Warehouses with narrow doors and short aisles want to move pallets between ground places and low racks without a driver. They need a self-driving pallet stacker that collects a pallet, carries it and sets it on a rack beam through a full shift. A specialist maker will sell it through dealers, who commission and service it on site with ordinary hand tools. A raised load must come down safely if power fails.

The truck works indoors on dry concrete at 5 to 40 °C. It finds its way by reflectors already fixed at 1,870 mm above the floor. It enters pallets from the short end, where the underside is open. The maker fabricates steel handling equipment. Its tools must suit batches of a few dozen, and two fitters with one hoist do final assembly.

| Need | Target or limit |
|---|---|
| Yearly volume | 300 |
| Payload | 1,400 kg, centred 600 mm from the fork heel, up to 50 mm off to the side |
| Pallets | 1,200 x 800 and 1,200 x 1,000 mm; opening 100 mm high; centre block 145 mm wide |
| Rack beam height | up to 1,400 mm |
| Lifting speed, laden | at least 0.1 m/s |
| Travel speed, laden, level | at least 1.1 m/s |
| Short ramps, laden | 4% |
| Side slope while stacking | 2% |
| Turning circle, truck alone | at most 2,600 mm |
| Length x width x height, forks down | at most 1,950 x 1,100 x 2,150 mm |
| Own mass | at most 1,050 kg |
| Supply | 24 V, 8 h at a mean 550 W |
| Safety | ISO 3691-4 |

The designer's answer:

**Where 1,400 kg can stand**

The load sets the layout. A counterbalanced truck needs no legs, but inside 1,950 mm its front axle lies about 150 mm behind the heel and its own centre at most 500 mm behind that. Balance alone takes 1,400 x 750 / 500 = 2,100 kg, twice the mass limit. Legs outside a 1,000 mm pallet need about 1,180 mm of width. So the legs go under the forks and enter the pallet with them.

Height is now scarce. The opening is 100 mm, so I set the fork top at 90. The base plate clears the floor by 28, and the fork's top plate starts at 82. That leaves room for legs 50 thick. I flame-cut beam and both legs from one S355 plate, so no weld lies where the legs bend most. By moments about the drive wheel, each leg carries about 8.7 kN laden, and 10.7 kN with the load 50 mm aside. At the root that gives 10.7 kN x 565 mm / 45 cm³ = 134 MPa.

Each leg ends in a rocker with two 85 mm wheels. They stand 85 high, above the underside of the lowered fork top, so the fork has a window over them.

Each fork is an 8 mm top on two 25 mm bars, butt-welded through its whole section to a 40 mm carriage plate. With the load 50 mm aside, one fork takes 65% of it: 8.9 kN x 600 mm / 38.9 cm³ = 137 MPa. The plate's tooth outside each leg is 66 x 40. I estimate 135 MPa there with a centred load and 175 with it aside, still to be tested. Moving the forks outward would narrow that tooth or widen the carriage, so I stay at 520 mm over both. The price is only 7 mm between fork nose and centre block on each side. The tapered noses catch a pallet up to 19 mm out of line.

**Getting over a beam, yet under the reflectors' line**

A pallet clearing a 1,400 mm beam by 50 needs the fork top at 1,550. A single-stage mast would then stand about 1,950 high and block the navigation scanner's view at 1,870. With two stages the lowered mast ends at 1,323 and the scanner looks over it from a tower. Raised, the mast does enter the fan, but the truck only creeps then.

One cylinder lifts the inner mast 800, and two leaf chains double that to 1,600 at the forks. The cylinder carries payload and carriage twice and the inner mast once: 2 x 1,565 x 9.81 + 119 x 9.81 = 31.9 kN. On a 50 mm bore that is 16.2 MPa. The power pack's motor is good for 17 and its relief valve opens at 20, so the margin is thin. The pump gives 2.5 ml x 2,800 rpm, which is 115 mm/s at the forks after a little leakage. The 40 mm rod is safe: even if the whole 1,832 mm extended length were that thin and hinged at both ends, it would buckle only at 76 kN. It pushes on a spherical washer, and the barrel has 3 mm of play in its bracket, so the mast puts little side load on the seals.

Each chain carries 7.7 kN of its 66. The overhanging load puts about 16 kN on each carriage roller, 20 with the load aside, against 60 static. The rolled channel, 130 x 53 x 20, then sees 20 kN x 295 mm / 118 cm³ = 50 MPa.

**Turning in its own length**

Two driven wheels steering by speed difference would turn the truck about their own axle. The corners of the fork tips, 1,480 mm away, would sweep a 2,960 mm circle. One steered drive wheel set crosswise turns it about the load wheels instead, and the bumper's corner sweeps 2,313 mm. Two sprung casters steady the truck and leave the drive wheel its grip.

Laden on 4%, with 1.3% rolling resistance, the pull is 0.053 x 22.8 kN = 1.2 kN, or 139 N m at the 230 mm wheel. The 5 N m motor gives 125 N m continuously through 28:1 and 325 at peak, so ramps must be short. Level running takes about 35 N m. At 3,000 rpm the truck does 1.29 m/s.

Turning the wheel on the spot is hardest empty, with up to 6.9 kN on it: 0.7 x 6,900 x 0.020 = 97 N m. The steering motor's 38.5 N m through 123:20 teeth gives about 230. A sealed crossed roller bearing carries the wheel. Its seat is milled in a loose deck, screwed onto two welded ribs over peeled shims, so welding cannot draw it.

**What 300 a year allows**

Plate is laser- or flame-cut and drilled, mast channels are sawn from rolled section, and round parts are turned. Gears are hobbed from C45. The cover is one large ABS shell, vacuum-formed over a single tool; its sides lean 3° so that it releases. I buy drive unit, steering motor, power pack, battery, bearings, wheels, casters, chains, scanners and controllers.

**Leads that move**

The cylinder stands still, so its hose is fixed. The drive motor turns ±100°, and its leads hang in a free loop above it, gripped at both ends. The fork sensors' cable runs over a pulley beside the chain sheaves, and a spring tensioner keeps it taut as the chains stretch. The cover's leads join in one lead with a plug, long enough to draw the cover forward.

**Building and reaching it**

The chassis is welded and painted first. Rockers and casters follow, then the steered drive from below and its motor from above. The power pack and cylinder go in before the inner mast, which is lowered over the rod with the carriage already inside. Then come electrics, tower and battery, with the cover last. It pushes onto four ball studs and two screws lock it. With the cover off, the 50 kg battery slides out forward on skids. The hand valve that lowers a load without power also sits behind the cover, so two screws come out first in a breakdown.

**Check against the brief**

- Volume: met in the choice of processes; nothing needs a long-run tool. Whether two fitters can assemble six a week must be worked out.
- Payload: static strength met by calculation in forks, legs and chains, with at most 137 MPa against S355's 335. Fatigue of the fork welds and bending of the mast flanges have yet to be calculated. Load wheels carry 544 kg of their 600 with the load 50 mm aside; beyond about 77 mm they are overloaded. A 2% side slope adds at least 2% x 1,550 = 31 mm, so stacking there needs wheels of a higher rating. The carriage tooth is to be tested.
- Pallets: met, with 10 mm above the forks and 7 mm beside the block. This is the tightest fit on the truck.
- Beam height: met; the top limit switch acts with the fork top at about 1,600, and the full stroke would reach 1,690. The beam needs 1,550.
- Lifting speed: not yet shown. The pump gives 0.115 m/s, but friction may add only 0.8 MPa; if it adds more, the pack needs a stronger motor.
- Travel speed: met at 1.29 m/s against 1.1, cover first. The safety scanners do not see past the forks, so forks first it is held to 0.3 m/s.
- Ramp: torque met; grip to be tested. I estimate 3,750 N on the laden drive wheel, but only 2,050 in a 3 mm dip. There the pull needs a friction of 0.59; if the tyre slips, the casters need softer springs with more travel.
- Side slope: to be tested. I estimate 4.9% at full height even with the load 100 mm aside; the legs' own flex must still be added.
- Turning circle: met, 2,313 mm of 2,600.
- Size: met, 1,740 x 970 x 1,925 mm within 1,950 x 1,100 x 2,150.
- Mass: met, 920 kg of 1,050.
- Supply: met with a new battery. 550 W x 8 h is 4.4 kWh of 4.8. Once aged below 92% it misses the shift: it needs more cells, or the buyer's consent to a charge at the dock.
- Reflectors: met in height, as the scanner's window spans 1,850 to 1,893. The four posts under its roof each hide about 8° of the view. Whether enough reflectors stay visible past the raised mast is still to be established.
- Lowering without power: met, once the cover is off.
- ISO 3691-4: to be tested. Scanners, touch edge and stop buttons feed a two-channel safety controller.
- Temperature: to be tested.
- Hand tools: enough for screwed parts, but changing mast rollers takes a puller and hoist; the buyer must say whether dealers have them.

design.py (build123d, millimetres) builds the pieces and their assembly, and ends with product, the parts list, where each made piece names the folder of its shop programs. Its other words: bodies: what moves as one, the first standing still; joins: how the copies of a body hold; joints: a tree, each at 0 in the pose drawn; stops: copies that meet at the end of a range; couples: gears, screws, belts and cables; rolls: how it runs on the floor; springs: their two ends; cables: drawn only; order: each copy with the way it comes from, and how far; show: about six seconds of the product at work; along: threaded on before the wire is fixed; carries: the load of its use; yearly: how many are made in a year; spec: the ratings, loads, sizes and flows of such a product; drives: what moves each axis; tools: tool points with their payload; unit: two parts of one bought reducer or screw. Part 1 of 6:

FILE: design.py
"""Autonomous forklift: a slim stacker for 1,400 kg with one steered drive wheel and a two-stage mast."""
import math
from functools import cache

from build123d import *


# The fork heel is at y = 0 and the forks point to +y; the cover faces -y.
SIDES = (1, -1)
UP, DOWN, RIGHT, LEFT, REAR, FRONT = (0, 0, 1), (0, 0, -1), (1, 0, 0), (-1, 0, 0), (0, 1, 0), (0, -1, 0)
PITCH = {3: 0.5, 4: 0.7, 5: 0.8, 6: 1, 8: 1.25, 10: 1.5, 12: 1.75, 16: 2, 20: 2.5}  # ISO metric coarse
CLEAR = {3: 3.4, 4: 4.5, 5: 5.5, 6: 6.6, 8: 9, 10: 11, 12: 13.5, 16: 17.5}  # ISO 273 medium
SUNK_HEAD, SUNK_BY = {8: 17.9, 10: 22.4, 12: 26.9}, 0.5  # ISO 10642, and how far it lies under the face
PANEL_HOLE, PANEL_THREAD, FINE_PITCH = 22.3, 22, 1.5  # IEC 60947-5-1 panel devices
BORE_PRESS, SHAFT_PRESS = 0.015, 0.01  # interference of a bearing's ring in an M7 bore and on a k5 shaft
LAMP_BUSH, TOWER_BUSH, SKIRT_BUSH, PLUG_BUSH, WALL_BUSH = (10, 6), (12, 8), (20, 15), (22, 16), (32, 26)  # cable bushes: hole, bore
SENSOR_D, SENSOR_L, SENSOR_PITCH = 12, 55, 1  # M12 x 1 proximity switches

# Chassis
BEAM_Z, BEAM_T, BEAM_REAR = 28, 50, -50
BEAM_TOP = BEAM_Z + BEAM_T
LEG_W, LEG_END, POCKET_W, POCKET_L = 108, 660, 76, 224
PIN_LOCK_X, PIN_GROOVE_D = (LEG_W + POCKET_W) / 4, 17  # a set screw stands in a groove of each rocker pin
BULKHEAD_Y, BULKHEAD_T, BULKHEAD_TOP = -220, 20, 1163
ARCH_X, ARCH_TOP = 150, 460  # the drive swings in this opening
FLOOR_Z = 35  # lower edge of walls, skirt and bumper
WALL_X, WALL_T, WALL_FRONT, WALL_REAR, WALL_TOP, WALL_FOOT_Z = 356, 6, -350, -112, 1143, (300, 370)
STRIP_Z, STRIP_T = (380, 1050), 10  # closes the gap between wall and mast
NOSE_Y, NOSE_R, NOSE_ANGLE = -445, 1200, 14.5  # the arc of skirt and cover
SKIRT_T, SKIRT_R, SKIRT_TOP, SKIRT_END, SKIRT_GAP_X = 6, 54, 220, -315, 290
BUMPER_Y, BUMPER_X, BUMPER_R, BUMPER_TAPER, BUMPER_END = -575, 485, 120, 15, -95
BUMPER_T, RAIL_T, RAIL_W, EDGE_W, EDGE_H = 6, 20, 38, 23, 22
RAIL_Z = FLOOR_Z + BUMPER_T
GUSSET_L, GUSSET_H = 40, 35  # it stays under the scanners' fans
STRAP_X, STRAP_DROP_X, STRAP_Y = 95, 141, -475
GUARD_TOP, GUARD_H, GUARD_T = 155, 49, 4
GUARD_FRONT, GUARD_SIDE = ((116, -448), (385, -516)), ((432, -440), (372, -160))  # where the two flanges start to bend
SCANNER_AT, SCANNER_SCREWS = (367, -453), [(-18, -18), (18, 18)]
CHARGE_Y, CHARGE_Z, CHARGE_W, CHARGE_H, CHARGE_T = -300, 211, 92, 90, 6
CHARGE_SCREWS = [(-431, CHARGE_Z - 23), (-431, CHARGE_Z + 23)]
CHARGE_HOLE = (-255, 195)  # cable way through the left wall and the deck's rib
SIDE_STOP = (-280, 1033)
RATING_AT, RATING_PLATE, RATING_T, RATING_SCREW = (-280, 822), (110, 100), 1, 43  # on the right wall

# Mast
MAST_X, MAST_TOP, MAST_FRONT = 333, 1323, BULKHEAD_Y + BULKHEAD_T
CHANNEL_W, CHANNEL_H, CHANNEL_T, MAST_GAP = 130, 53, 20, 5
OUTER_Y = MAST_FRONT + CHANNEL_W / 2
INNER_X, INNER_Y = MAST_X - CHANNEL_H - MAST_GAP, OUTER_Y + 10
HEAD_Z, GREASE_HOLE = 1165, (31, 1285, 22)  # in the outer channels: off the middle, height, diameter
HEAD_SCREWS = [(s * 320, z) for s in SIDES for z in (1184, 1308)]
HEAD_BLANKS = [(s * 90, HEAD_SCREWS[1][1]) for s in SIDES]  # spare threads, closed by screws
EYE_Y, EYE_Z, EYE_W, EYE_H, EYE_T = -160, 1257, 56, 106, 8
STROKE = 800  # of the cylinder; the chains double it at the forks
OVERTRAVEL = 10  # left between carriage and mast cap when the piston meets the gland
FOOT_Z, FOOT_T, FOOT_REAR, FOOT_BAR, FOOT_GAP_X = 82, 20, BEAM_REAR, 17, 190
FOOT_SCREW_X, FOOT_SCREW_Y = 16, 52  # from the back of an inner channel and off its middle, so that the foot is no wider than the channels
CAP_T, HAND_GAP = 20, 50  # the cap passes the head plate with room for a hand
INNER_Z, CAP_Z = FOOT_Z + FOOT_T, MAST_TOP - CAP_T
MAST_ROLLER_Z, CARRIAGE_ROLLER_Z = (155, 470), (150, 445)
ROLLER_D, ROLLER_W, ROLLER_BORE = 89, 25, 45  # 1 of play; a channel that is rolled 0.5 tight or wide takes the grade 88.5 or 89.5
ROLLER_SET = (-0.4, 0.4)  # lower and upper stubs stand toward the flange that they bear on, so that the play leaves the forks level
STUB_SPIGOT, STUB_BEVEL, STUB_COLLAR_D, STUB_COLLAR, STUB_L = 45, 8, 56, 5, 34.5  # 16 kN on a roller gives 31 MPa in the stub and 26 in its weld
PAD_D, PAD_T, PAD_STEM, PAD_RECESS, PAD_SHIM_T = 28, 6, 12, (30, 5), 2  # shims from 0 to 5 set each pad 0.5 off its web
CLIP_T, CLIP_GROOVE_D, CLIP_GROOVE_W, SHIM_T = 1.5, 33, 1.6, 2  # DIN 471 for a 35 shaft; DIN 988 support washers
ROLLER_CLIP_T, ROLLER_GROOVE = 1.75, (42.5, STUB_COLLAR + ROLLER_W, 1.85)  # DIN 471 for a 45 shaft

# Lift cylinder and chains
CYLINDER_Y, BORE, BARREL_D, ROD_D = -112, 50, 60, 40
BASE_H, BASE_SPIGOT, PORT_Z, PORT_D, PORT_FACE, RISER_X = 62, 8, 38, 16, 27, 17
PISTON_H, GLAND_SPIGOT, GLAND_H, COLLAR_D, COLLAR_H, COLLAR_LAND, GLAND_PCD = 50, 42, 30, 84, 24, 2, 72
MOUTH_L, MOUTH_ANGLE, BARREL_THREAD_L, BARREL_BEVEL = 5.5, 20, 30, 4  # lead-in for the piston seal; thread M60 x 1.5 for the collar; weld groove
STAY_D, STAY_PLAY = 88, 3  # the bracket's ring only keeps the barrel from falling over, and lets it follow the mast
BARREL_Z = BEAM_TOP + BASE_H
PISTON_Z = BARREL_Z + BASE_SPIGOT
BARREL_L = BASE_SPIGOT + PISTON_H + STROKE + GLAND_SPIGOT
GLAND_Z = BARREL_Z + BARREL_L
MOUTH_R = BORE / 2 + MOUTH_L * math.tan(math.radians(MOUTH_ANGLE))
VENT_Z = 9  # in the gland: the air above the piston passes the gap of the rod's guide ring
O_RING_ROOM, BACK_UP_T, GLAND_PLAY = 3.4, 1.4, 0.1  # the back-up ring lies above the O-ring, away from the oil, and closes the play of the gland's spigot
SCARF_ANGLE, SCARF_GAP = 30, 0.2  # the back-up ring's cut, which the pressure closes
GUIDE_RING, ROD_GUIDE, GLAND_RING = (47, 30, 10), (43, -14, 15), (46, -21.4, O_RING_ROOM + BACK_UP_T)  # groove: diameter, start, width
PISTON_CLIP_Z, PISTON_SEAL_D, PISTON_SEAL_H, ROD_SEAL_D, ROD_SEAL_H, WIPER_H = 4, 35, 10, 50, 7, 5
PISTON_SEAL_Z, ROD_SEAL_Z = PISTON_CLIP_Z + CLIP_GROOVE_W + SHIM_T, GLAND_H - WIPER_H - ROD_SEAL_H - 0.2
ROD_THREAD, ROD_THREAD_L, ROD_TIP_D, ROD_TIP_L, ROD_FLOAT, ROD_PIN = 20, 26, 20, 30, 2, 6  # the tip floats in the crosshead and on its pin
BALL_D, BALL_R, BALL_H, BALL_WASHER, BALL_SEAT = 36, 27, 10.3, (21, 6.3), (23.2, 7.5)  # DIN 6319 C and D for M20: bore, height
CROSSHEAD_Z, CROSSHEAD_W, CROSSHEAD_T, CROSSHEAD_BORE, CROSSHEAD_THREAD_L = 1110, 120, 70, 35.05, 24
CROSSHEAD_SCREWS = [(x, y) for x in (-42, 42) for y in (-15, 15)]
CAP_SCREWS = [(x, CYLINDER_Y - INNER_Y + y) for x, y in CROSSHEAD_SCREWS]
ROD_L = CROSSHEAD_Z - BALL_H - PISTON_Z - PISTON_H
ROD_PIN_Z = ROD_L + BALL_H + ROD_TIP_L / 2
SHEAVE_Z, SHEAVE_PITCH_D, SHEAVE_D, SHEAVE_W, SHEAVE_TREAD = 1240, 100, 104, 40, 26
SHEAVE_BEARING = (35, 72, 17)  # 6207
CHAIN_H, CHAIN_PITCH = 15, 15.875  # leaf chain LH1044
CHAIN_X = CROSSHEAD_W / 2 + SHIM_T + SHEAVE_W / 2
CHAIN_FRONT, CHAIN_REAR = CYLINDER_Y - SHEAVE_PITCH_D / 2, CYLINDER_Y + SHEAVE_PITCH_D / 2
PULLEY_W, PULLEY_D = 20, 120  # its rims run 3 under the mast cap, which keeps the cable in
TENSIONER_THREAD, TENSIONER_L, TENSIONER_TRAVEL = 16, 90, (-15, 35)  # takes up the chains' stretch and wear
PULLEY_X = CHAIN_X + SHEAVE_W / 2 + CLIP_GROOVE_W + 0.4
SHAFT_CLIPS = (-CHAIN_X - SHEAVE_W / 2 - CLIP_GROOVE_W, CHAIN_X + SHEAVE_W / 2, PULLEY_X + PULLEY_W + 0.4)
FORK_CABLE_X, TENSIONER_ARM = PULLEY_X + PULLEY_W / 2, 28  # the tensioner stands beside the cable
TENSIONER_X = FORK_CABLE_X + TENSIONER_ARM
BRACKET_Z, BRACKET_X, LUG_Z, LUG_T, LUG_W = 950, (-132, 160), 200, 25, 50
ANCHOR_D, ANCHOR_TAIL, ANCHOR_NECK, ANCHOR_HEAD, ANCHOR_SLOT, ANCHOR_SLOT_X, ANCHOR_PIN = 28, 22, 45, 30, 5.3, 5, 6  # clevis for 4 x 4 lacing, ISO 4347
ANCHOR_PIN_Z = ANCHOR_NECK + ANCHOR_HEAD - 10
CHAIN_END_L = 3 * CHAIN_PITCH
DRAW_WIRE_AT, DRAW_WIRE_H, DRAW_WIRE_SCREWS, WIRE_ARM_Z, WIRE_ARM_T = (-152, -114), 90, [(-20, -38), (20, 38)], 400, 10
LIMIT_AT = (250, 838)

# Carriage and forks
FORK_X, FORK_W, FORK_L, FORK_H, FORK_TOP = 170, 180, 1165, 60, 90
FORK_T, FORK_BAR_T, FORK_NOSE, NOSE_TAPER, NOSE_PLATE_T, NOSE_Z, NOSE_SCREW_X = 8, 25, 45, 15, 10, 66, 45
TOP_BEVEL, BAR_BEVEL = 6, 11  # the fork is butt-welded to the carriage through its whole section: 4.3 kN m gives 112 MPa
FORK_Z, FORK_END = FORK_TOP - FORK_H, FORK_L - FORK_NOSE
WINDOW_W, WINDOW_L = 72, 216
TIP_HOLES, TIP_HOLE_D = [(FORK_END - 30, z) for z in (52, 70)], 8  # in the forks' sides
CARRIAGE_T, CARRIAGE_X, CARRIAGE_TOP, LEG_PLAY = 40, 295, 560, 5  # the tooth outside each leg is 66 x 40 and bears 135 MPa
CARRIAGE_WINDOW = (190, 245, 490)  # reaches the chain anchors: width, from, to
PALLET_SENSOR_X, PALLET_SENSOR_Z = 60, 115  # it looks at the pallet's deck, and its lead passes beside the cylinder
TROUGH_T, TROUGH_W, TROUGH_H, TROUGH_Z, TROUGH_Y = 1.5, 8, 10, 62, (15, 930)  # keeps the tip sensor's lead off the leg; the lead is laid in over its lip
TROUGH_X = FORK_X - FORK_W / 2 + FORK_BAR_T
CHEEK_T, CHEEK_FRONT = 20, -165
CHEEK_X = INNER_X - CHANNEL_H - MAST_GAP

# Load wheels and casters
ROCKER_Y, ROCKER_Z, ROCKER_ARM, ROCKER_T, ROCKER_PIN = 515, 52, 60, 10, 20
HUB_D, HUB_SEAT, HUB_PRESS, BUSH_D, BUSH_L = 31, 28, 0.04, 23, 25  # a laden leg puts 8.6 MPa on its two dry bushes, and 13 with the load 100 off centre
LOAD_WHEEL_D, LOAD_WHEEL_W, WHEEL_BEARING, ROCKER_W = 85, 50, (20, 47, 14), 48  # bearing 6204
SLIP = 0.02  # a standing inner ring slides onto its g6 axle
ROCKER_X = LOAD_WHEEL_W / 2 + SHIM_T
CASTER_X, CASTER_Y, CASTER_H, CASTER_D, CASTER_W, CASTER_TRAIL = 244, -312, 140, 100, 48, 35
CASTER_SCREWS = [(x, y) for x in (-52.5, 52.5) for y in (-40, 40)]
CASTER_PLATE_T, RIB_X, RIB_T, RIB_THREAD_L = 20, 172, 25, 25
CASTER_TOP, CASTER_SHIM_T, CASTER_SHIMS = (135, 110), 1, 6  # a shim comes out for each 1 that the drive tyre wears
CASTER_PLATE_Z = CASTER_H + CASTER_SHIMS * CASTER_SHIM_T
EDGE_WAY = (331, -366)  # the caster plate holds the touch edge's lead 12 outside the caster's sweep

# Steered drive
STEER_Y, STEER_RANGE, WHEEL_D, WHEEL_W = -295, 100, 230, 56
AXLE_Z = WHEEL_D / 2
WHEEL_PCD, WHEEL_PILOT, WHEEL_WEB = 80, 50, (-2, 10)
HELICAL_RATIO, BEVEL_RATIO, LAYSHAFT_X = 4, 7, 65
GEAR_Z, GEAR_W, GEAR_HUB, GEAR_BORE, MODULE, GEAR_TEETH, PINION_TEETH, BACKLASH = 276, 20, 2, 60, 2, 123, 20, 0.1
GEAR_SPIGOT_H = 6
PINION_Z, PINION_W, PINION_BORE, KEY_W, KEYWAY_TO = 274, 24, 16, 5, 10.3  # key DIN 6885, 5 x 5
SLEW_BORE, SLEW_D, SLEW_H, SLEW_INNER_PCD, SLEW_OUTER_PCD = 90, 210, 25, 112, 187  # crossed roller bearing RU148X
SLEW_SINK, GEARBOX_PCD = 8.6, 75
SLEW_SPIGOT = SLEW_BORE - 0.04
SLEW_Z = GEAR_Z + GEAR_W + GEAR_HUB
DECK_T, DECK_RECESS, DECK_SEAT, DECK_X, DECK_HOLE, DECK_THREAD_L = 25, 3, SLEW_D + 0.15, 315, 156, 16
DECK_Z = SLEW_Z + SLEW_H - DECK_RECESS
DECK_TOP = DECK_Z + DECK_T
DECK_INSET, DECK_GAP, TONGUE_X = 7, 2, 115  # it lies so far inside the skirt and off the bulkhead; cables pass beside its tongue in the arch
DECK_SCREWS, DECK_SINK = [(s * RIB_X, y) for s in SIDES for y in (-250, -375)], (20, 13)  # the battery slides over their heads
DECK_SHIM_T = 2  # peeled until the deck lies on its ribs without twist
DECK_CLAMPS = [(s * 250, y) for s in SIDES for y in (-250, -350)]  # holes that hold it on the mill
ADAPTOR_H, ADAPTOR_FLANGE, ADAPTOR_SINK, DOG_R, DOG_W, DOG_T = 45, 16, 9, 111, 24, 10
MOTOR_Z = SLEW_Z + SLEW_H + ADAPTOR_H
MOTOR_D, MOTOR_L, MOTOR_FLANGE_D, MOTOR_FLANGE_T, MOTOR_SPIGOT, MOTOR_PCD, MOTOR_SHAFT = 130, 190, 165, 12, 80, 145, 20
BRAKE_D, BRAKE_L, BRAKE_PCD, ENCODER_H, ENCODER_PCD = 128, 57, 112, 30, 72
BRAKE_Z = MOTOR_Z + MOTOR_L
ENCODER_Z = BRAKE_Z + BRAKE_L
BRIDGE_H, BRIDGE_T, BRIDGE_GLAND, BRIDGE_GLAND_D = 45, 3, (0, -44), 32  # grips the motor's leads near the steering axis
BRIDGE_Z, BRIDGE_LEADS = ENCODER_Z + BRIDGE_H, [(-4.5, -2.6, 8), (0, 5.2, 8), (4.5, -2.6, 8), (0, -8, 4)]
CLIP_ARM_X, CLIP_ARM_Y, CLIP_ARM_Z, CLIP_ARM_T, CLIP_ARM_W, CLIP_ARM_SCREWS = 100, -335, 686, 4, 24, (20, 40)  # two arms hold the leads outside the gland's sweep
P_CLIP_W, P_CLIP_T, P_CLIP_LINER, P_CLIP_BEND, P_CLIP_HOLE, P_CLIP_WIDE = 15, 1, 1.8, 1.5, 6.4, 17.4
STEERING_CLIP, TRACTION_CLIP = (12, 15, 6.25, 288), (20, 17.5, 8.33, 298)  # P-clips: bundle, from its axis to the screw, the rubber's straight run and its arc
P_CLIP_GRIP = 2 * P_CLIP_T + 0.2
SERVO_ANGLE, SERVO_PILOT, SERVO_PCD, SERVO_FLANGE_T, SERVO_L = 227, 50, 70, 8, 235
SERVO_R = MODULE * (GEAR_TEETH + PINION_TEETH) / 2
STOP_R, STOP_ANGLE, STOP_H, STOP_D, BUFFER_D = 110, 115, 22, 20, 26  # the dog meets a buffer 2 degrees past each end of the range
ZERO_R, ZERO_ANGLE = 114, 60
DRIVE_GUARD_Y, DRIVE_GUARD_Z, DRIVE_GUARD_H, DRIVE_GUARD_T, DRIVE_GUARD_SCREW = -162, 278, 380, 3, (174, 150)  # closes the arch toward the forks
DRIVE_GUARD_SCREWS = [(s * DRIVE_GUARD_SCREW[0], DRIVE_GUARD_Z + t * DRIVE_GUARD_SCREW[1]) for s in SIDES for t in SIDES]

# Supply and controls
# The battery's case holds 26 litres: eight 200 Ah cells of 174 x 54 x 207 in three tiers of 174 x 162 x 219, with the protection board in the ninth place
BATTERY_X, BATTERY_W, BATTERY_D, BATTERY_H, BATTERY_EAR, SKID_T = -236, 208, (208, 174, 142), 670, 4, 3
BATTERY_Z, BATTERY_TAB_Y, BATTERY_TAB_X = DECK_TOP + SKID_T, -398, (-250, -180)
BATTERY_FOOT_SCREWS = [(sum(BATTERY_TAB_X) / 2 + s * 17, DECK_Z + DECK_T / 2) for s in SIDES]
BATTERY_TOP_SCREWS = [(BATTERY_X + s * 40, BATTERY_Z + BATTERY_H + 18) for s in SIDES]
PACK_X, PACK_Z, PACK_SCREW_X = 222, 632, 41  # the middle of the valve block; M10 holes 82 apart
PACK_PLATE_T, PACK_PLATE_SCREWS, PACK_THREAD = 10, [(-75, 37), (75, 37)], (16.66, 1.337)  # its port is G3/8
PACK_Y = BULKHEAD_Y - PACK_PLATE_T
PLATE_T = 8
PLATE_Y = BULKHEAD_Y - PLATE_T
PLATE_OUTLINE = [(-126, 690), (160, 690), (160, 815), (96, 815), (96, 852), (308, 852), (308, 1051), (-126, 1051)]  # it ends under the tower seat's weld
PLATE_SCREWS = [(-116, 700), (90, 700), (298, 861), (297, 1042), (-116, 1042)]
MODULE_EAR, MODULE_EAR_T = 7, 3
MODULES = {  # x, z, width, height, depth
    "Traction drive": (-54, 765, 140, 110, 35),  # the drives are flat, so that the motor's leads swing in front of them
    "Steering drive": (64, 765, 64, 110, 35),
    "Motion monitor": (128, 760, 56, 70, 60),
    "Main contactor": (-96, 890, 56, 70, 60),
    "Fuse block": (-30, 890, 66, 70, 40),
    "DC converter": (62, 890, 110, 70, 40),
    "Battery connector": (-82, 994, 84, 76, 34),
    "Safety controller": (12, 994, 90, 76, 80),
    "Network switch": (95, 994, 60, 76, 35),
    "Navigation computer": (206, 908, 170, 80, 60),
}
BULKHEAD_MODULES = {"Charging contactor": (-255, 270, 56, 70, 60), "Cover socket": (165, 1105, 50, 40, 22), "Precharge unit": (-165, 1105, 66, 40, 30)}
IO_BOARD_AT, IO_BOARD, BOARD_T, BOARD_INSET, SPACER_H = (212, 1008), (140, 80), 1.6, 5, 12
LIGHT_PLUG = (0, 178)
SPEAKER_AT, SPEAKER = (250, 270), (80, 70, 50)
IO_PLUGS = {"supply": (-46, -30), "hydraulics": (-20, -30), "warning": (20, -30), "signal": (46, -30), "CAN": (-46, 30), "tower": (-20, 30), "deck": (20, 30), "mast": (46, 30)}
PACK_PORT, BANJO_Z, BANJO_TAIL = (-60, -50), 16, 40
HOSE_HOLE, MAST_CABLE_HOLE, LAMP_CABLE_HOLE = (PACK_X + PACK_PORT[0] - BANJO_Z, PACK_Z), (FORK_CABLE_X, 836), (343, 1130)
LAMP_CABLE_HOLES = [(s * LAMP_CABLE_HOLE[0], LAMP_CABLE_HOLE[1]) for s in SIDES]
DECK_WAY, SKIRT_WAY = (215, -404), (270, 130)  # cable ways
JUNCTION_AT, JUNCTION = (130, 330), (50, 70, 36)

# Cover
COVER_X, COVER_Z, COVER_TOP, COVER_T, COVER_DRAFT = 355, 221, 1175, 4.2, 3
COVER_BACK, COVER_CORNER_R, COVER_EDGE_R, COVER_BLEND_R = BULKHEAD_Y - 2, 50, 24, 10
FACET_Z, BROW_Y, BROW_Z, DECK_SLOPE = 928, -407, 1045, 40
CHEEK_RISE, CHEEK_R, CHEEK_TAPER, TRAY_TAPER, WELL_TAPER = 6, 1090, 58, 62, 27
CHEEK_OUTLINE = [(285, 1030), (130, 900), (92, 505), (340, 285), (400, 285), (400, 1030)]
TRAY_X, TRAY_V, TRAY_BAY, TRAY_DEPTH = 324, (16, 184), (84, 86), 5  # the sunk field of the control deck
NOTCH = [(68, -328), (68, -300), (102, -255), (102, COVER_BACK + 40)]  # round the tower
NOTCH_R = 12
FRONT_STOP_Z, FRONT_STOP_Y, WELL_D = 984, -408, 58
BUTTON_X, SELECTOR_V, BUTTON_V, SOCKET_AT, SOCKET_D = (196, 265), 116, 68, (129, 62), 16  # along x, and up the deck from its brow
LANYARD_AT, LANYARD_D = (SOCKET_AT[0], SOCKET_AT[1] + 20), 4  # takes the cord of the socket's cap
COVER_BOX_AT, COVER_BOX = (148, 125), (44, 36, 18)  # gathers the cover's leads under the deck
BAR_Z, BAR_L, BAR_W, LAMP_Z, LAMP_D = 661.5, 263, 35, 848, 38
LENS_Z, LENS_W, LENS_L, LENS_T, LENS_RISE = 698, 56, 380, 8, 6.5
LENS_Y = NOSE_Y + COVER_T + 0.4
LIGHT_BOARD = (50, 372)
COVER_KNEE = BROW_Y + (COVER_TOP - 1 - BROW_Z) / math.tan(math.radians(DECK_SLOPE))  # where the deck meets the top
COVER_LUG_X, COVER_LUG_Z, COVER_LUG = 337, (270, 1100), (40, 30)
CATCH_D, CATCH_L, CATCH_NECK, CATCH_BALL, CATCH_BALL_Z, CATCH_THREAD_L = 16, 19, 8.6, 10, 11, 12  # the cover is pushed onto four ball studs, DIN 71803
COVER_SCREW_X, COVER_SCREW_V, COVER_HOLE = 250, -10, 7  # two screws in its top lock it; the holes leave it 1 each way to grow
COVER_TAB_T, COVER_TAB_L, COVER_TAB_Z = 15, 20, 1135
STOP_NOTCH_W, STOP_NOTCH_Y = 50, -312  # the cover's sides pass the side stop buttons

# Tower
TOWER_Y, TOWER_W, TOWER_D, TOWER_T, TOWER_R, TOWER_TOP = -272, 130, 100, 5, 10, 1737
TOWER_FRONT = TOWER_Y - TOWER_D / 2
SEAT_Z, SEAT_T, SEAT_X, TOWER_FOOT_T, TOWER_WAY = 1060, 20, 102, 10, (110, 80)
SEAT_BEVEL = 8  # the seat's upper weld lies in it, flush under the tower's foot
HATCH_Z, HATCH, HATCH_T, HAND_HOLE_D, HAND_HOLE_PITCH = 1530, (108, 392), 2, 90, 125  # in the tower's back, for a hand to the plugs inside
HAND_HOLES = [(0, HATCH_Z + k * HAND_HOLE_PITCH) for k in (-1, 0, 1)]
HATCH_SCREWS = [(s * (HATCH[0] / 2 - 6), HATCH_Z + k * HAND_HOLE_PITCH) for s in SIDES for k in (-1.5, -0.5, 0.5, 1.5)]
TOWER_Z = SEAT_Z + SEAT_T + TOWER_FOOT_T
TOWER_SCREWS = [(s * 85, TOWER_Y + y) for s in SIDES for y in (-34, 34)]
NAV_Y, NAV_Z, NAV_TOP, NAV_PLATE, NAV_PLATE_T, NAV_POST, NAV_PCD = -303, 1802, 1898, 114, 10, 49, 64
NAV_SHIM_T = 1  # peeled until the scanner's fan is level
TRAY_W, TRAY_L, TRAY_H, TRAY_T = 190, 178, 33, 5
HOOD_Z, HOOD_TOP, HOOD_T, HOOD_R, HOOD_HOLE, HOOD_SCREW = 1748, 1846, 2, 22, 84, (62, 1760)
VENTS, VENT_PITCH, VENT, VENT_ANGLE = 6, 17, (48, 6), -55  # slots in each side of the hood
POST_X, POST_D, ROOF_W, ROOF_T, HEIGHT = 63, 12, 155, 15, 1925
SPOT_Y, SPOT_RISE, SPOT_BACK, SIDE_LAMP_Z = -364, 41, 25, 1173
ANGLE_T, ANGLE_W, ANGLE_L, ANGLE_H, ANGLE_HOLE, ANGLE_SCREW = 3, 46, 56, 42, 42, (14, 28)
OVERHEAD_Z, GREEN_Z, ANTENNA_Z, SERVICE_Z, SWITCH_BOX_Z, BLANK_Z = 1716, 1630, 1524, 1464, 1423, (1225, 1345, 1410)
INLET_Z = 1355  # the socket for a hand charger stands under the master switch, behind the screen
BOX_HOLE, BOX_SCREWS, BOX_FLOOR = 40, [(-23, -17), (23, 17)], 6  # both reach through the tower's left wall
SWITCH_REACH, INLET_REACH, TERMINAL_Y, TERMINAL = 44, 22, 10, 12  # their terminals: how far inside, off the middle, and how thick
TOP_BLANK_X, TOP_BLANK_Z = 42, (1662, 1726)  # screws round the tower's head
FITTING_D, ANTENNA_D = 20, 16  # M20 and M16 x 1.5 in the tower's walls
CAMERA_Z, CAMERA_OUT, CAMERA_W, CAMERA_TILT, YOKE_T, YOKE_H, YOKE_SCREW_X = 1612, 66, 84, 30, 3, 56, 24
YOKE_HOLE_D, YOKE_HOLE_R, YOKE_HOLE_ANGLES = 4, 34, (-18, 0, 18)  # an arc of holes about the camera's pivot
SCREEN_Z, SCREEN_W, SCREEN_H, SCREEN_D, SCREEN_T, SCREEN_BACK_T = 1287.5, 272, 191, 56, 2, 3
PANEL_Z, PANEL, DISPLAY = 1295, (240, 152), (208, 125)
PANEL_SCREWS = [(x, z) for x in (-95, 95) for z in (-45, 45)]
PEDESTAL_Z, PEDESTAL_W, PEDESTAL_D = 1118, 120, 48
SCREEN_Y = TOWER_FRONT - SCREEN_BACK_T
FRONT_BLANKS = [(s * TOP_BLANK_X, TOP_BLANK_Z[1]) for s in SIDES]


# ---------------------------------------------------------------- modelling helpers

LOW = (Align.CENTER, Align.CENTER, Align.MIN)


def at(point, axis=UP, x=None):
    """The place whose z runs along axis."""
    return Plane(origin=point, x_dir=x or (REAR if abs(axis[0]) > 0.9 else RIGHT), z_dir=axis).location


def polar(radius, angle, centre=(0, 0)):
    return (centre[0] + radius * math.cos(math.radians(angle)), centre[1] + radius * math.sin(math.radians(angle)))


def circle_of(count, diameter, start=0, centre=(0, 0)):
    return [polar(diameter / 2, start + 360 * k / count, centre) for k in range(count)]


def corners(width, length, inset=0):
    return [(sx * (width / 2 - inset), sy * (length / 2 - inset)) for sx in SIDES for sy in SIDES]


def both_sides(half):
    """A whole outline from its right half."""
    return [*half, *((-x, y) for x, y in reversed(half))]


def outline(points, mode=Mode.ADD):
    """A polygon in the open sketch, whichever way round its points run."""
    area = sum(a[0] * b[1] - b[0] * a[1] for a, b in zip(points, [*points[1:], points[0]]))
    Polygon(*(points if area > 0 else points[::-1]), align=None, mode=mode)


def block(x, y, z, radius=0, mode=Mode.ADD):
    """A box between three pairs of limits, with its upright edges rounded."""
    with BuildSketch(Plane.XY.offset(z[0]), mode=Mode.PRIVATE) as plan:
        with Locations((sum(x) / 2, sum(y) / 2)):
            RectangleRounded(x[1] - x[0], y[1] - y[0], radius) if radius else Rectangle(x[1] - x[0], y[1] - y[0])
    extrude(at((0, 0, z[0])) * plan.sketch_local, amount=z[1] - z[0], mode=mode)


def bosses(points, axis, d, length, mode=Mode.ADD):
    with Locations(*[at(p, axis) for p in points]):
        Cylinder(d / 2, length, align=LOW, mode=mode)


def holes(points, axis, d, depth):
    bosses(points, axis, d, depth, Mode.SUBTRACT)


def blind_threads(points, axis, d, depth):
    """Tapped holes; the core is drilled three pitches deeper."""
    holes(points, axis, d, depth)
    holes(points, axis, d - PITCH[d], depth + 3 * PITCH[d])


def level(points, z):
    return [(x, y, z) for x, y in points]


def upright(points, y):
    return [(x, y, z) for x, z in points]


def revolved(profile, place=Location(), mode=Mode.ADD):
    """Turns an outline of (radius, z) about z."""
    with BuildPart(mode=Mode.PRIVATE) as turned:
        with BuildSketch(Plane.XZ):
            outline(profile)
        revolve(axis=Axis.Z)
    add(place * turned.part, mode=mode)


def countersinks(points, d, depth):
    """Through holes from below for countersunk screws."""
    r, mouth = CLEAR[d] / 2, SUNK_HEAD[d] / 2 + SUNK_BY
    for point in points:
        revolved([(0, 0), (mouth, 0), (r, mouth - r), (r, depth), (0, depth)], at(point), Mode.SUBTRACT)


def flange(start, end, thickness, height, way=1):
    """A flange on the edge start to end (the sheet lies to its left, from z = 0 toward way), bent at a radius of one thickness."""
    along = (Vector(*end) - Vector(*start)).normalized()
    plane = Plane(origin=start, x_dir=along.cross(Vector(UP)), z_dir=-along)
    with BuildSketch(mode=Mode.PRIVATE) as section:
        with Locations((0, way * 2 * thickness)):
            Circle(2 * thickness)
            Circle(thickness, mode=Mode.SUBTRACT)
        outline([(0, 0), (2 * thickness, 0), (2 * thickness, way * 2 * thickness), (0, way * 2 * thickness)], Mode.INTERSECT)
        outline([(thickness, way * 2 * thickness), (2 * thickness, way * 2 * thickness), (2 * thickness, way * height), (thickness, way * height)])
    extrude(plane * section.sketch, amount=math.dist(start, end), dir=along)


def u_section(width, height, thickness, radius):
    """A bent U, open toward +y, with its outside on y = 0."""
    with BuildSketch() as section:
        for inset, mode in ((0, Mode.ADD), (thickness, Mode.SUBTRACT)):
            with Locations((0, height)):
                RectangleRounded(width - 2 * inset, 2 * (height - inset), radius - inset, mode=mode)
        Rectangle(width, height, align=(Align.CENTER, Align.MIN), mode=Mode.INTERSECT)
    return section.sketch


def gear_outline(teeth):
    """Involute teeth at 20 degrees, with a gap on +x."""
    pitch_r = MODULE * teeth / 2
    base_r, tip_r, root_r = pitch_r * math.cos(math.radians(20)), pitch_r + MODULE, pitch_r - 1.25 * MODULE

    def half_tooth(r):
        pressure = math.acos(min(base_r / r, 1))
        return math.degrees((math.pi * MODULE / 2 - BACKLASH) / (2 * pitch_r) + math.tan(math.radians(20)) - math.radians(20) - math.tan(pressure) + pressure)

    foot_r, edges = max(base_r, root_r), []
    for k in range(teeth):
        middle = 360 * (k + 0.5) / teeth
        for way in SIDES:
            edges.append(Edge.make_three_point_arc(*(polar(r, middle + way * half_tooth(r)) for r in (foot_r, pitch_r, tip_r))))
            if foot_r > root_r:
                edges.append(Edge.make_line(*(polar(r, middle + way * half_tooth(r)) for r in (root_r, foot_r))))
        edges.append(Edge.make_three_point_arc(*(polar(tip_r, middle + way * half_tooth(tip_r)) for way in (-1, 0, 1))))
        edges.append(Edge.make_three_point_arc(*(polar(root_r, middle + a) for a in (half_tooth(root_r), 180 / teeth, 360 / teeth - half_tooth(root_r)))))
    return Face(Wire(edges))


SERVO_AT = polar(SERVO_R, SERVO_ANGLE, (0, STEER_Y))
SERVO_SCREWS = circle_of(4, SERVO_PCD, 45, SERVO_AT)
SLEW_OUTER_SCREWS, SLEW_INNER_SCREWS, GEARBOX_SCREWS = circle_of(12, SLEW_OUTER_PCD, 15), circle_of(12, SLEW_INNER_PCD), circle_of(6, GEARBOX_PCD)
ADAPTOR_SCREWS, GEAR_SCREWS = SLEW_INNER_SCREWS[::2], SLEW_INNER_SCREWS[1::2]  # the inner ring's holes serve from above and below in turn
ZERO_AT = polar(ZERO_R, ZERO_ANGLE)
MOTOR_SCREWS, BRAKE_SCREWS, ENCODER_SCREWS = circle_of(4, MOTOR_PCD, 45), circle_of(3, BRAKE_PCD, 90), circle_of(2, ENCODER_PCD)
GLAND_SCREWS, NAV_SCREWS = circle_of(6, GLAND_PCD), circle_of(3, NAV_PCD, 30)
WHEEL_SCREWS = circle_of(5, WHEEL_PCD, 90, (0, AXLE_Z))
BUFFERS = [polar(STOP_R, 270 + s * STOP_ANGLE, (0, STEER_Y)) for s in SIDES]
MODULE_SCREWS, BULKHEAD_MODULE_SCREWS = ([(x, z + s * (h / 2 + MODULE_EAR)) for x, z, _, h, _ in units.values() for s in SIDES] for units in (MODULES, BULKHEAD_MODULES))
SPEAKER_SCREWS = [(SPEAKER_AT[0], SPEAKER_AT[1] + s * (SPEAKER[1] / 2 + MODULE_EAR)) for s in SIDES]
JUNCTION_SCREWS = [(JUNCTION_AT[0], JUNCTION_AT[1] + s * (JUNCTION[1] / 2 + MODULE_EAR)) for s in SIDES]
IO_HOLES = corners(*IO_BOARD, BOARD_INSET) + [(0, s * (IO_BOARD[1] / 2 - BOARD_INSET)) for s in SIDES]
LIGHT_HOLES = corners(*LIGHT_BOARD, BOARD_INSET) + [(s * (LIGHT_BOARD[0] / 2 - BOARD_INSET), 0) for s in SIDES]
IO_SCREWS = [(IO_BOARD_AT[0] + x, IO_BOARD_AT[1] + z) for x, z in IO_HOLES]
CONTROL_DECK = Plane(origin=(0, BROW_Y, BROW_Z), x_dir=RIGHT, z_dir=(0, -math.sin(math.radians(DECK_SLOPE)), math.cos(math.radians(DECK_SLOPE))))
CONTROL_FIELD = CONTROL_DECK.offset(-TRAY_DEPTH)
COVER_ROOF = Plane(origin=(0, COVER_BACK, COVER_TOP), x_dir=RIGHT, z_dir=(0, -1, COVER_BACK - COVER_KNEE))
COVER_SCREWS = [(s * COVER_SCREW_X, COVER_SCREW_V) for s in SIDES]
RATING_SCREWS = [(RATING_AT[0], RATING_AT[1] + s * RATING_SCREW) for s in SIDES]
CLIP_ARM_HOLES = [(s * CLIP_ARM_X, CLIP_ARM_Z - drop) for s in SIDES for drop in CLIP_ARM_SCREWS]
SELECTORS, BUTTONS = [(x, SELECTOR_V) for x in BUTTON_X], [(x, BUTTON_V) for x in BUTTON_X]


# ---------------------------------------------------------------- chassis

def make_base_frame():
    """Beam and legs are one plate, so that no weld lies where the legs bend most."""
    inner, outer = FORK_X - LEG_W / 2, FORK_X + LEG_W / 2
    with BuildPart() as frame:
        with BuildSketch() as plan:
            outline(both_sides([(MAST_X, MAST_FRONT), (MAST_X, BEAM_REAR), (outer, BEAM_REAR), (outer, LEG_END), (inner, LEG_END), (inner, BEAM_REAR)]))
            fillet(plan.vertices().group_by(Axis.Y)[-1], 30)
            fillet([v for v in plan.vertices() if abs(v.Y - BEAM_REAR) < 1 and abs(v.X) < MAST_X - 1], 8)
            with Locations((0, STEER_Y)):
                Circle(ARCH_X, mode=Mode.SUBTRACT)  # the drive's sweep
            with Locations(*[(s * FORK_X, ROCKER_Y) for s in SIDES]):
                RectangleRounded(POCKET_W, POCKET_L, 8, mode=Mode.SUBTRACT)
        extrude(amount=BEAM_T)
        holes([(-outer, ROCKER_Y, ROCKER_Z - BEAM_Z)], RIGHT, ROCKER_PIN, 2 * outer)
        holes([(s * FORK_X + PIN_LOCK_X, ROCKER_Y, BEAM_T) for s in SIDES], DOWN, 8, BEAM_TOP - ROCKER_Z)
        countersinks([(0, CYLINDER_Y, 0)], 12, BEAM_T)
        blind_threads([(DRAW_WIRE_AT[0] + x, DRAW_WIRE_AT[1] + y, BEAM_T) for x, y in DRAW_WIRE_SCREWS], DOWN, 5, 12)
    return frame.part


def make_bulkhead():
    with BuildPart() as plate:
        with BuildSketch(Plane.XZ) as face:
            outline(both_sides([(ARCH_X, ARCH_TOP), (ARCH_X, FLOOR_Z), (WALL_X, FLOOR_Z), (WALL_X, WALL_TOP), (MAST_X, BULKHEAD_TOP)]))
            fillet([v for v in face.vertices() if abs(v.Y - ARCH_TOP) < 1], 30)
            with Locations(HOSE_HOLE, MAST_CABLE_HOLE):
                Circle(WALL_BUSH[0] / 2, mode=Mode.SUBTRACT)
        extrude(amount=BULKHEAD_T)
        holes(upright(LAMP_CABLE_HOLES, 0), FRONT, LAMP_BUSH[0], BULKHEAD_T)
        blind_threads(upright([(s * COVER_LUG_X, z) for s in SIDES for z in COVER_LUG_Z], -BULKHEAD_T), REAR, 6, CATCH_THREAD_L + 2)
        holes(upright([LIMIT_AT], 0), FRONT, SENSOR_D, BULKHEAD_T)
        for points, d in ((PLATE_SCREWS + CLIP_ARM_HOLES, 6), (BATTERY_TOP_SCREWS + [(PACK_X + x, PACK_Z + z) for x, z in PACK_PLATE_SCREWS], 8), (SPEAKER_SCREWS + BULKHEAD_MODULE_SCREWS, 5)):
            blind_threads(upright(points, -BULKHEAD_T), REAR, d, 12)
        blind_threads(upright(DRIVE_GUARD_SCREWS, 0), FRONT, 6, 12)
    return plate.part


def make_side_wall(cable_way=False):
    with BuildPart() as wall:
        with BuildSketch(Plane.YZ):
            rear = MAST_FRONT + CHANNEL_W
            outline([(WALL_FRONT, FLOOR_Z), (rear, FLOOR_Z), (rear, WALL_FOOT_Z[0]), (WALL_REAR, WALL_FOOT_Z[1]), (WALL_REAR, WALL_TOP), (WALL_FRONT + 60, WALL_TOP), (WALL_FRONT, WALL_TOP - 52)])
            with Locations(SIDE_STOP):
                Circle(PANEL_HOLE / 2, mode=Mode.SUBTRACT)
            if cable_way:
                with Locations(CHARGE_HOLE):
                    Circle(WALL_BUSH[0] / 2, mode=Mode.SUBTRACT)
        extrude(amount=WALL_T)
        if not cable_way:
            holes([(0, *point) for point in RATING_SCREWS], RIGHT, 4, WALL_T)
    return wall.part


def make_right_wall():
    return make_side_wall()


def make_left_wall():
    return make_side_wall(cable_way=True)


def make_rating_plate():
    with BuildPart() as plate:
        with BuildSketch():
            RectangleRounded(*RATING_PLATE, 5)
            with Locations(*[(0, s * RATING_SCREW) for s in SIDES]):
                Circle(CLEAR[4] / 2, mode=Mode.SUBTRACT)
        extrude(amount=RATING_T)
    return plate.part


def make_wall_strip():
    with BuildPart() as strip:
        Box(WALL_X - MAST_X, STRIP_T, STRIP_Z[1] - STRIP_Z[0], align=LOW)
    return strip.part


def skirt_plan(inset, end=SKIRT_END):
    """The body's outline at the skirt: the nose's arc, a short flat, a rolled corner and the side."""
    angle = math.radians(NOSE_ANGLE)
    flat = (WALL_X - SKIRT_R - (NOSE_R - SKIRT_R) * math.sin(angle)) / math.cos(angle)
    arc_end = polar(NOSE_R - inset, NOSE_ANGLE - 90, (0, NOSE_Y + NOSE_R))
    flat_end = polar(flat, NOSE_ANGLE, arc_end)
    centre = polar(SKIRT_R - inset, NOSE_ANGLE + 90, flat_end)
    with BuildSketch() as plan:
        with BuildLine():
            ThreePointArc((-arc_end[0], arc_end[1]), (0, NOSE_Y + inset), arc_end)
            for s in SIDES:
                Line((s * arc_end[0], arc_end[1]), (s * flat_end[0], flat_end[1]))
                ThreePointArc(*[(s * x, y) for x, y in (flat_end, polar(SKIRT_R - inset, -40, centre), polar(SKIRT_R - inset, 0, centre))])
                Line((s * (WALL_X - inset), centre[1]), (s * (WALL_X - inset), end))
            Line((WALL_X - inset, end), (inset - WALL_X, end))
        make_face()
    return plan.sketch


def body_plan():
    """Skirt and side walls, as the bumper and the guards meet them."""
    with BuildSketch() as plan:
        add(skirt_plan(0, 0))
        outline(both_sides([(WALL_X + WALL_T, WALL_FRONT), (WALL_X + WALL_T, 0)]))
    return plan.sketch


SKIRT_WAYS = [Pos(0, NOSE_Y + NOSE_R, SKIRT_WAY[1]) * Rot(0, 0, s * math.degrees(math.asin(SKIRT_WAY[0] / NOSE_R))) * at((0, -NOSE_R, 0), FRONT) for s in SIDES]


def make_skirt(cable_ways=SKIRT_WAYS):
    with BuildPart() as skirt:
        extrude(skirt_plan(0), amount=SKIRT_TOP - FLOOR_Z, dir=UP)
        extrude(skirt_plan(SKIRT_T, 0), amount=SKIRT_TOP, dir=UP, mode=Mode.SUBTRACT)
        gap = math.degrees(math.asin(SKIRT_GAP_X / NOSE_R))
        with BuildSketch():  # openings for the scanners' fans
            for s in SIDES:
                edge = [polar(NOSE_R + r, s * gap - 90, (0, NOSE_Y + NOSE_R)) for r in (20, -20)]
                outline([*edge, (edge[1][0], 0), (s * 2 * WALL_X, 0), (s * 2 * WALL_X, edge[0][1])])
        extrude(amount=GUARD_TOP - GUARD_H - FLOOR_Z, mode=Mode.SUBTRACT)
        for way in cable_ways:
            with Locations(Pos(0, 0, -FLOOR_Z) * way):
                Cylinder(SKIRT_BUSH[0] / 2, 3 * SKIRT_T, mode=Mode.SUBTRACT)
    return skirt.part


def bumper_plan(inset):
    radius = BUMPER_R - inset
    corner = BUMPER_X - BUMPER_R + radius * math.tan(math.radians(45 + BUMPER_TAPER / 2))
    front = BUMPER_Y + inset
    with BuildSketch() as plan:
        outline(both_sides([(corner, front), (corner - (BUMPER_END - front) * math.tan(math.radians(BUMPER_TAPER)), BUMPER_END)]))
        fillet(plan.vertices().group_by(Axis.Y)[0], radius)
    return plan.sketch

def make_bumper_plate():
    with BuildPart() as plate:
        with BuildSketch():
            add(bumper_plan(EDGE_W + RAIL_W / 2))
            add(body_plan(), mode=Mode.SUBTRACT)
            outline(both_sides([(BUMPER_X, BUMPER_END - 90), (BUMPER_X, 0)]), Mode.SUBTRACT)
        extrude(amount=BUMPER_T)
        holes([(s * STRAP_X, STRAP_Y, 0) for s in SIDES], UP, 8, BUMPER_T)
    return plate.part


def make_bumper_gusset():
    with BuildPart() as gusset:
        with BuildSketch(Plane.YZ):
            outline([(0, 0), (0, GUSSET_H), (-8, GUSSET_H), (-GUSSET_L, 8), (-GUSSET_L, 0)])
        extrude(amount=BUMPER_T / 2, both=True)
    return gusset.part


def make_bumper_rail():
    with BuildPart() as rail:
        with BuildSketch():
            add(bumper_plan(EDGE_W))
            add(bumper_plan(EDGE_W + RAIL_W), mode=Mode.SUBTRACT)
            add(body_plan(), mode=Mode.SUBTRACT)
            outline(both_sides([(BUMPER_X, BUMPER_END - 35), (BUMPER_X, 0)]), Mode.SUBTRACT)
        extrude(amount=RAIL_T)
    return rail.part


def make_right_guard():
    with BuildPart() as guard:
        with BuildSketch():
            outline([*GUARD_FRONT, *GUARD_SIDE, (GUARD_FRONT[0][0], GUARD_SIDE[1][1])])
            add(body_plan(), mode=Mode.SUBTRACT)
            with Locations(*[(SCANNER_AT[0] + x, SCANNER_AT[1] + y) for x, y in SCANNER_SCREWS]):
                Circle(CLEAR[5] / 2, mode=Mode.SUBTRACT)
        extrude(amount=-GUARD_T)
        for edge in (GUARD_FRONT, GUARD_SIDE):
            flange(*edge, GUARD_T, GUARD_H, way=-1)
    return guard.part


def make_left_guard():
    with BuildPart() as guard:
        add(mirror(make_right_guard(), about=Plane.YZ, mode=Mode.PRIVATE))
    return guard.part


def make_charging_bracket():
    with BuildPart() as bracket:
        with BuildSketch(Plane.XZ) as face:
            with Locations((-WALL_X - WALL_T - CHARGE_W / 2, CHARGE_Z)):
                Rectangle(CHARGE_W, CHARGE_H)
            fillet(face.vertices().group_by(Axis.X)[0], 8)
            with Locations(*CHARGE_SCREWS):
                Circle(CLEAR[8] / 2, mode=Mode.SUBTRACT)
        extrude(amount=CHARGE_T)
    return bracket.part


def make_drive_deck():
    """Screwed onto its ribs, so that no weld draws the bearing's seat."""
    rear = BULKHEAD_Y - DECK_GAP
    with BuildPart() as deck:
        with BuildSketch():
            outline(both_sides([(DECK_X, NOSE_Y), (DECK_X, rear), (TONGUE_X, rear), (TONGUE_X, STEER_Y + SLEW_D / 2 + 18)]))
            add(skirt_plan(DECK_INSET, 0), mode=Mode.INTERSECT)
            tab = BATTERY_TAB_X[1] + 5
            outline([(tab, BATTERY_TAB_Y), (-DECK_X, BATTERY_TAB_Y), (-DECK_X, NOSE_Y), (tab, NOSE_Y)], Mode.SUBTRACT)  # a flat for the battery's tab
            with Locations((0, STEER_Y)):
                Circle(DECK_HOLE / 2, mode=Mode.SUBTRACT)
            with Locations(SERVO_AT):
                Circle(SERVO_PILOT / 2, mode=Mode.SUBTRACT)
            with Locations(DECK_WAY):
                Circle(24, mode=Mode.SUBTRACT)
        extrude(amount=DECK_T)
        holes([(0, STEER_Y, 0)], UP, DECK_SEAT, DECK_RECESS)
        holes([(x, STEER_Y + y, 0) for x, y in SLEW_OUTER_SCREWS], UP, 8, DECK_T)
        holes([(ZERO_AT[0], STEER_Y + ZERO_AT[1], 0)], UP, SENSOR_D, DECK_T)
        holes(level(DECK_CLAMPS, 0), UP, CLEAR[8], DECK_T)
        holes(level(DECK_SCREWS, 0), UP, CLEAR[12], DECK_T)
        holes(level(DECK_SCREWS, DECK_T), DOWN, *DECK_SINK)
        for points, d in ((SERVO_SCREWS, 5), (BUFFERS, 10)):
            blind_threads(level(points, DECK_T), DOWN, d, DECK_THREAD_L)
        blind_threads([(x, BATTERY_TAB_Y, z - DECK_Z) for x, z in BATTERY_FOOT_SCREWS], REAR, 8, DECK_THREAD_L)
    return deck.part


def make_drive_guard():
    """One half; y = 0 lies on the bulkhead's back."""
    t, web, depth, edge = DRIVE_GUARD_T, ARCH_X + 3, DRIVE_GUARD_Y - MAST_FRONT, DRIVE_GUARD_SCREW[0] + 11
    with BuildPart() as guard:
        with BuildSketch() as section:
            outline([(1, depth), (1, depth - t), (web, depth - t), (web, 0), (edge, 0), (edge, t), (web + t, t), (web + t, depth)])
            for corner, radius in (((web, depth - t), t), ((web + t, t), t), ((web, 0), 2 * t), ((web + t, depth), 2 * t)):
                fillet(section.vertices().sort_by_distance(corner)[0], radius)
        extrude(amount=DRIVE_GUARD_H / 2, both=True)
        holes([(DRIVE_GUARD_SCREW[0], 0, s * DRIVE_GUARD_SCREW[1]) for s in SIDES], REAR, CLEAR[6], t)
    return guard.part


def make_deck_rib():
    """The two are welded in while a jig plate holds them by their threads."""
    low, top = CASTER_PLATE_Z + CASTER_PLATE_T, DECK_Z - DECK_SHIM_T
    with BuildPart() as rib:
        with BuildSketch(Plane.YZ):
            outline([(BULKHEAD_Y, low), (BULKHEAD_Y, top), (STEER_Y - 105, top), (CASTER_Y - 40, low)])
        extrude(amount=RIB_T / 2, both=True)
        holes([(RIB_T / 2, *CHARGE_HOLE)], LEFT, WALL_BUSH[0], RIB_T)
        blind_threads([(0, y, top) for x, y in DECK_SCREWS if x > 0], DOWN, 12, RIB_THREAD_L)
    return rib.part


def make_caster_plate():
    x, y = EDGE_WAY[0] - CASTER_X, EDGE_WAY[1] - CASTER_Y
    with BuildPart() as plate:
        with BuildSketch():
            inner, outer, rear = RIB_X - RIB_T / 2 - 6 - CASTER_X, WALL_X - CASTER_X, BULKHEAD_Y - CASTER_Y
            outline([(inner, rear), (inner, -52), (x - 26, -52), (x - 11, y - 15), (x + 4, y - 15), (x + 15, y + 2), (x + 15, 2), (outer, 12), (outer, rear)])
        extrude(amount=CASTER_PLATE_T / 2, both=True)
        holes(level(CASTER_SCREWS, -CASTER_PLATE_T / 2), UP, 8, CASTER_PLATE_T)
        holes([(x, y, -CASTER_PLATE_T / 2)], UP, LAMP_BUSH[0], CASTER_PLATE_T)
    return plate.part


def make_caster_shim():
    with BuildPart() as shim:
        with BuildSketch():
            RectangleRounded(*CASTER_TOP, 8)
            with Locations(*CASTER_SCREWS):
                Circle(CLEAR[8] / 2, mode=Mode.SUBTRACT)
        extrude(amount=CASTER_SHIM_T)
    return shim.part


def make_cylinder_bracket():
    with BuildPart() as bracket:
        with BuildSketch():
            (left, right), rear = BRACKET_X, CHAIN_FRONT + 25
            outline([(right, MAST_FRONT), (right, rear), (36, CYLINDER_Y - 12), (-36, CYLINDER_Y - 12), (left, rear), (left, MAST_FRONT)])
            with Locations((0, CYLINDER_Y)):
                Circle(STAY_D / 2)
                Circle(BARREL_D / 2 + STAY_PLAY, mode=Mode.SUBTRACT)
        extrude(amount=LUG_T)
        holes([(s * CHAIN_X, CHAIN_FRONT, 0) for s in SIDES], UP, CLEAR[16], LUG_T)
        holes([(FORK_CABLE_X, CHAIN_FRONT, 0)], UP, PLUG_BUSH[0], LUG_T)  # passes the fork cable's plug
        holes([(TENSIONER_X, CHAIN_FRONT, 0)], UP, TENSIONER_THREAD, LUG_T)
    return bracket.part


def tower_plan(rear):
    with BuildSketch() as plan:
        outline(both_sides([(SEAT_X, TOWER_FRONT - 8), (SEAT_X, rear)]))
        fillet(plan.vertices().group_by(Axis.Y)[0], 10)
        with Locations((0, TOWER_Y)):
            RectangleRounded(*TOWER_WAY, 15, mode=Mode.SUBTRACT)
    return plan.sketch


def make_tower_seat(bevel=SEAT_BEVEL):
    """Open to the front, so that the tower comes off with its leads."""
    with BuildPart() as seat:
        with BuildSketch():
            add(tower_plan(BULKHEAD_Y))
            outline(both_sides([(TOWER_WAY[0] / 2, TOWER_Y), (TOWER_WAY[0] / 2, NOSE_Y)]), Mode.SUBTRACT)
        extrude(amount=SEAT_T)
        holes(level(TOWER_SCREWS, 0), UP, 10, SEAT_T)
        if bevel:
            chamfer(seat.edges().group_by(Axis.Y)[-1].sort_by(Axis.Z)[-1], bevel)
    return seat.part


def make_cover_tab():
    """Welded to the bulkhead; it stands clear of the head plate, and its top follows the cover's."""
    under, front = COVER_ROOF.offset(-COVER_T), BULKHEAD_Y - COVER_TAB_L
    with BuildPart() as tab:
        with BuildSketch(Plane.YZ):
            outline([(BULKHEAD_Y, COVER_TAB_Z), (BULKHEAD_Y, BULKHEAD_TOP - 2), (COVER_BACK, BULKHEAD_TOP), (COVER_BACK, COVER_TOP), (front, COVER_TOP), (front, COVER_TAB_Z + 12), (front + 12, COVER_TAB_Z)])
        extrude(amount=COVER_TAB_T / 2, both=True)
        split(bisect_by=under, keep=Keep.BOTTOM)
        blind_threads([under.from_local_coords((0, COVER_SCREW_V))], tuple(-under.z_dir), 5, 14)
    return tab.part


# ---------------------------------------------------------------- mast and carriage

def channel(length):
    """Mast section, with its back on x = 0 and its flanges toward -x."""
    with BuildSketch(mode=Mode.PRIVATE) as section:
        Rectangle(CHANNEL_H, CHANNEL_W, align=(Align.MAX, Align.CENTER))
        with Locations((-CHANNEL_T, 0)):
            Rectangle(CHANNEL_H, CHANNEL_W - 2 * CHANNEL_T, align=(Align.MAX, Align.CENTER), mode=Mode.SUBTRACT)
    extrude(section.sketch, amount=length)


def make_outer_channel():
    with BuildPart() as rail:
        channel(MAST_TOP - BEAM_TOP)
        for s in SIDES:  # tapped in both flanges, so that it serves either side
            blind_threads([(x - MAST_X, s * CHANNEL_W / 2, z - BEAM_TOP) for x, z in HEAD_SCREWS if x > 0], (0, -s, 0), 8, 18)
        blind_threads([(0, s * ANGLE_SCREW[0], SIDE_LAMP_Z + ANGLE_SCREW[1] - BEAM_TOP) for s in SIDES], LEFT, 5, 10)
        holes([(0, s * GREASE_HOLE[0], GREASE_HOLE[1] - BEAM_TOP) for s in SIDES], LEFT, GREASE_HOLE[2], CHANNEL_T)
    return rail.part


def make_right_inner_channel():
    with BuildPart() as rail:
        channel(CAP_Z - INNER_Z)
        holes([(0, OUTER_Y + y - INNER_Y, z - INNER_Z) for y, z in zip(ROLLER_SET, MAST_ROLLER_Z)], LEFT, STUB_SPIGOT, CHANNEL_T)
        blind_threads([(-FOOT_SCREW_X, s * FOOT_SCREW_Y, 0) for s in SIDES], UP, 10, 20)
    return rail.part


def make_left_inner_channel():
    with BuildPart() as rail:
        add(mirror(make_right_inner_channel(), about=Plane.YZ, mode=Mode.PRIVATE))
    return rail.part
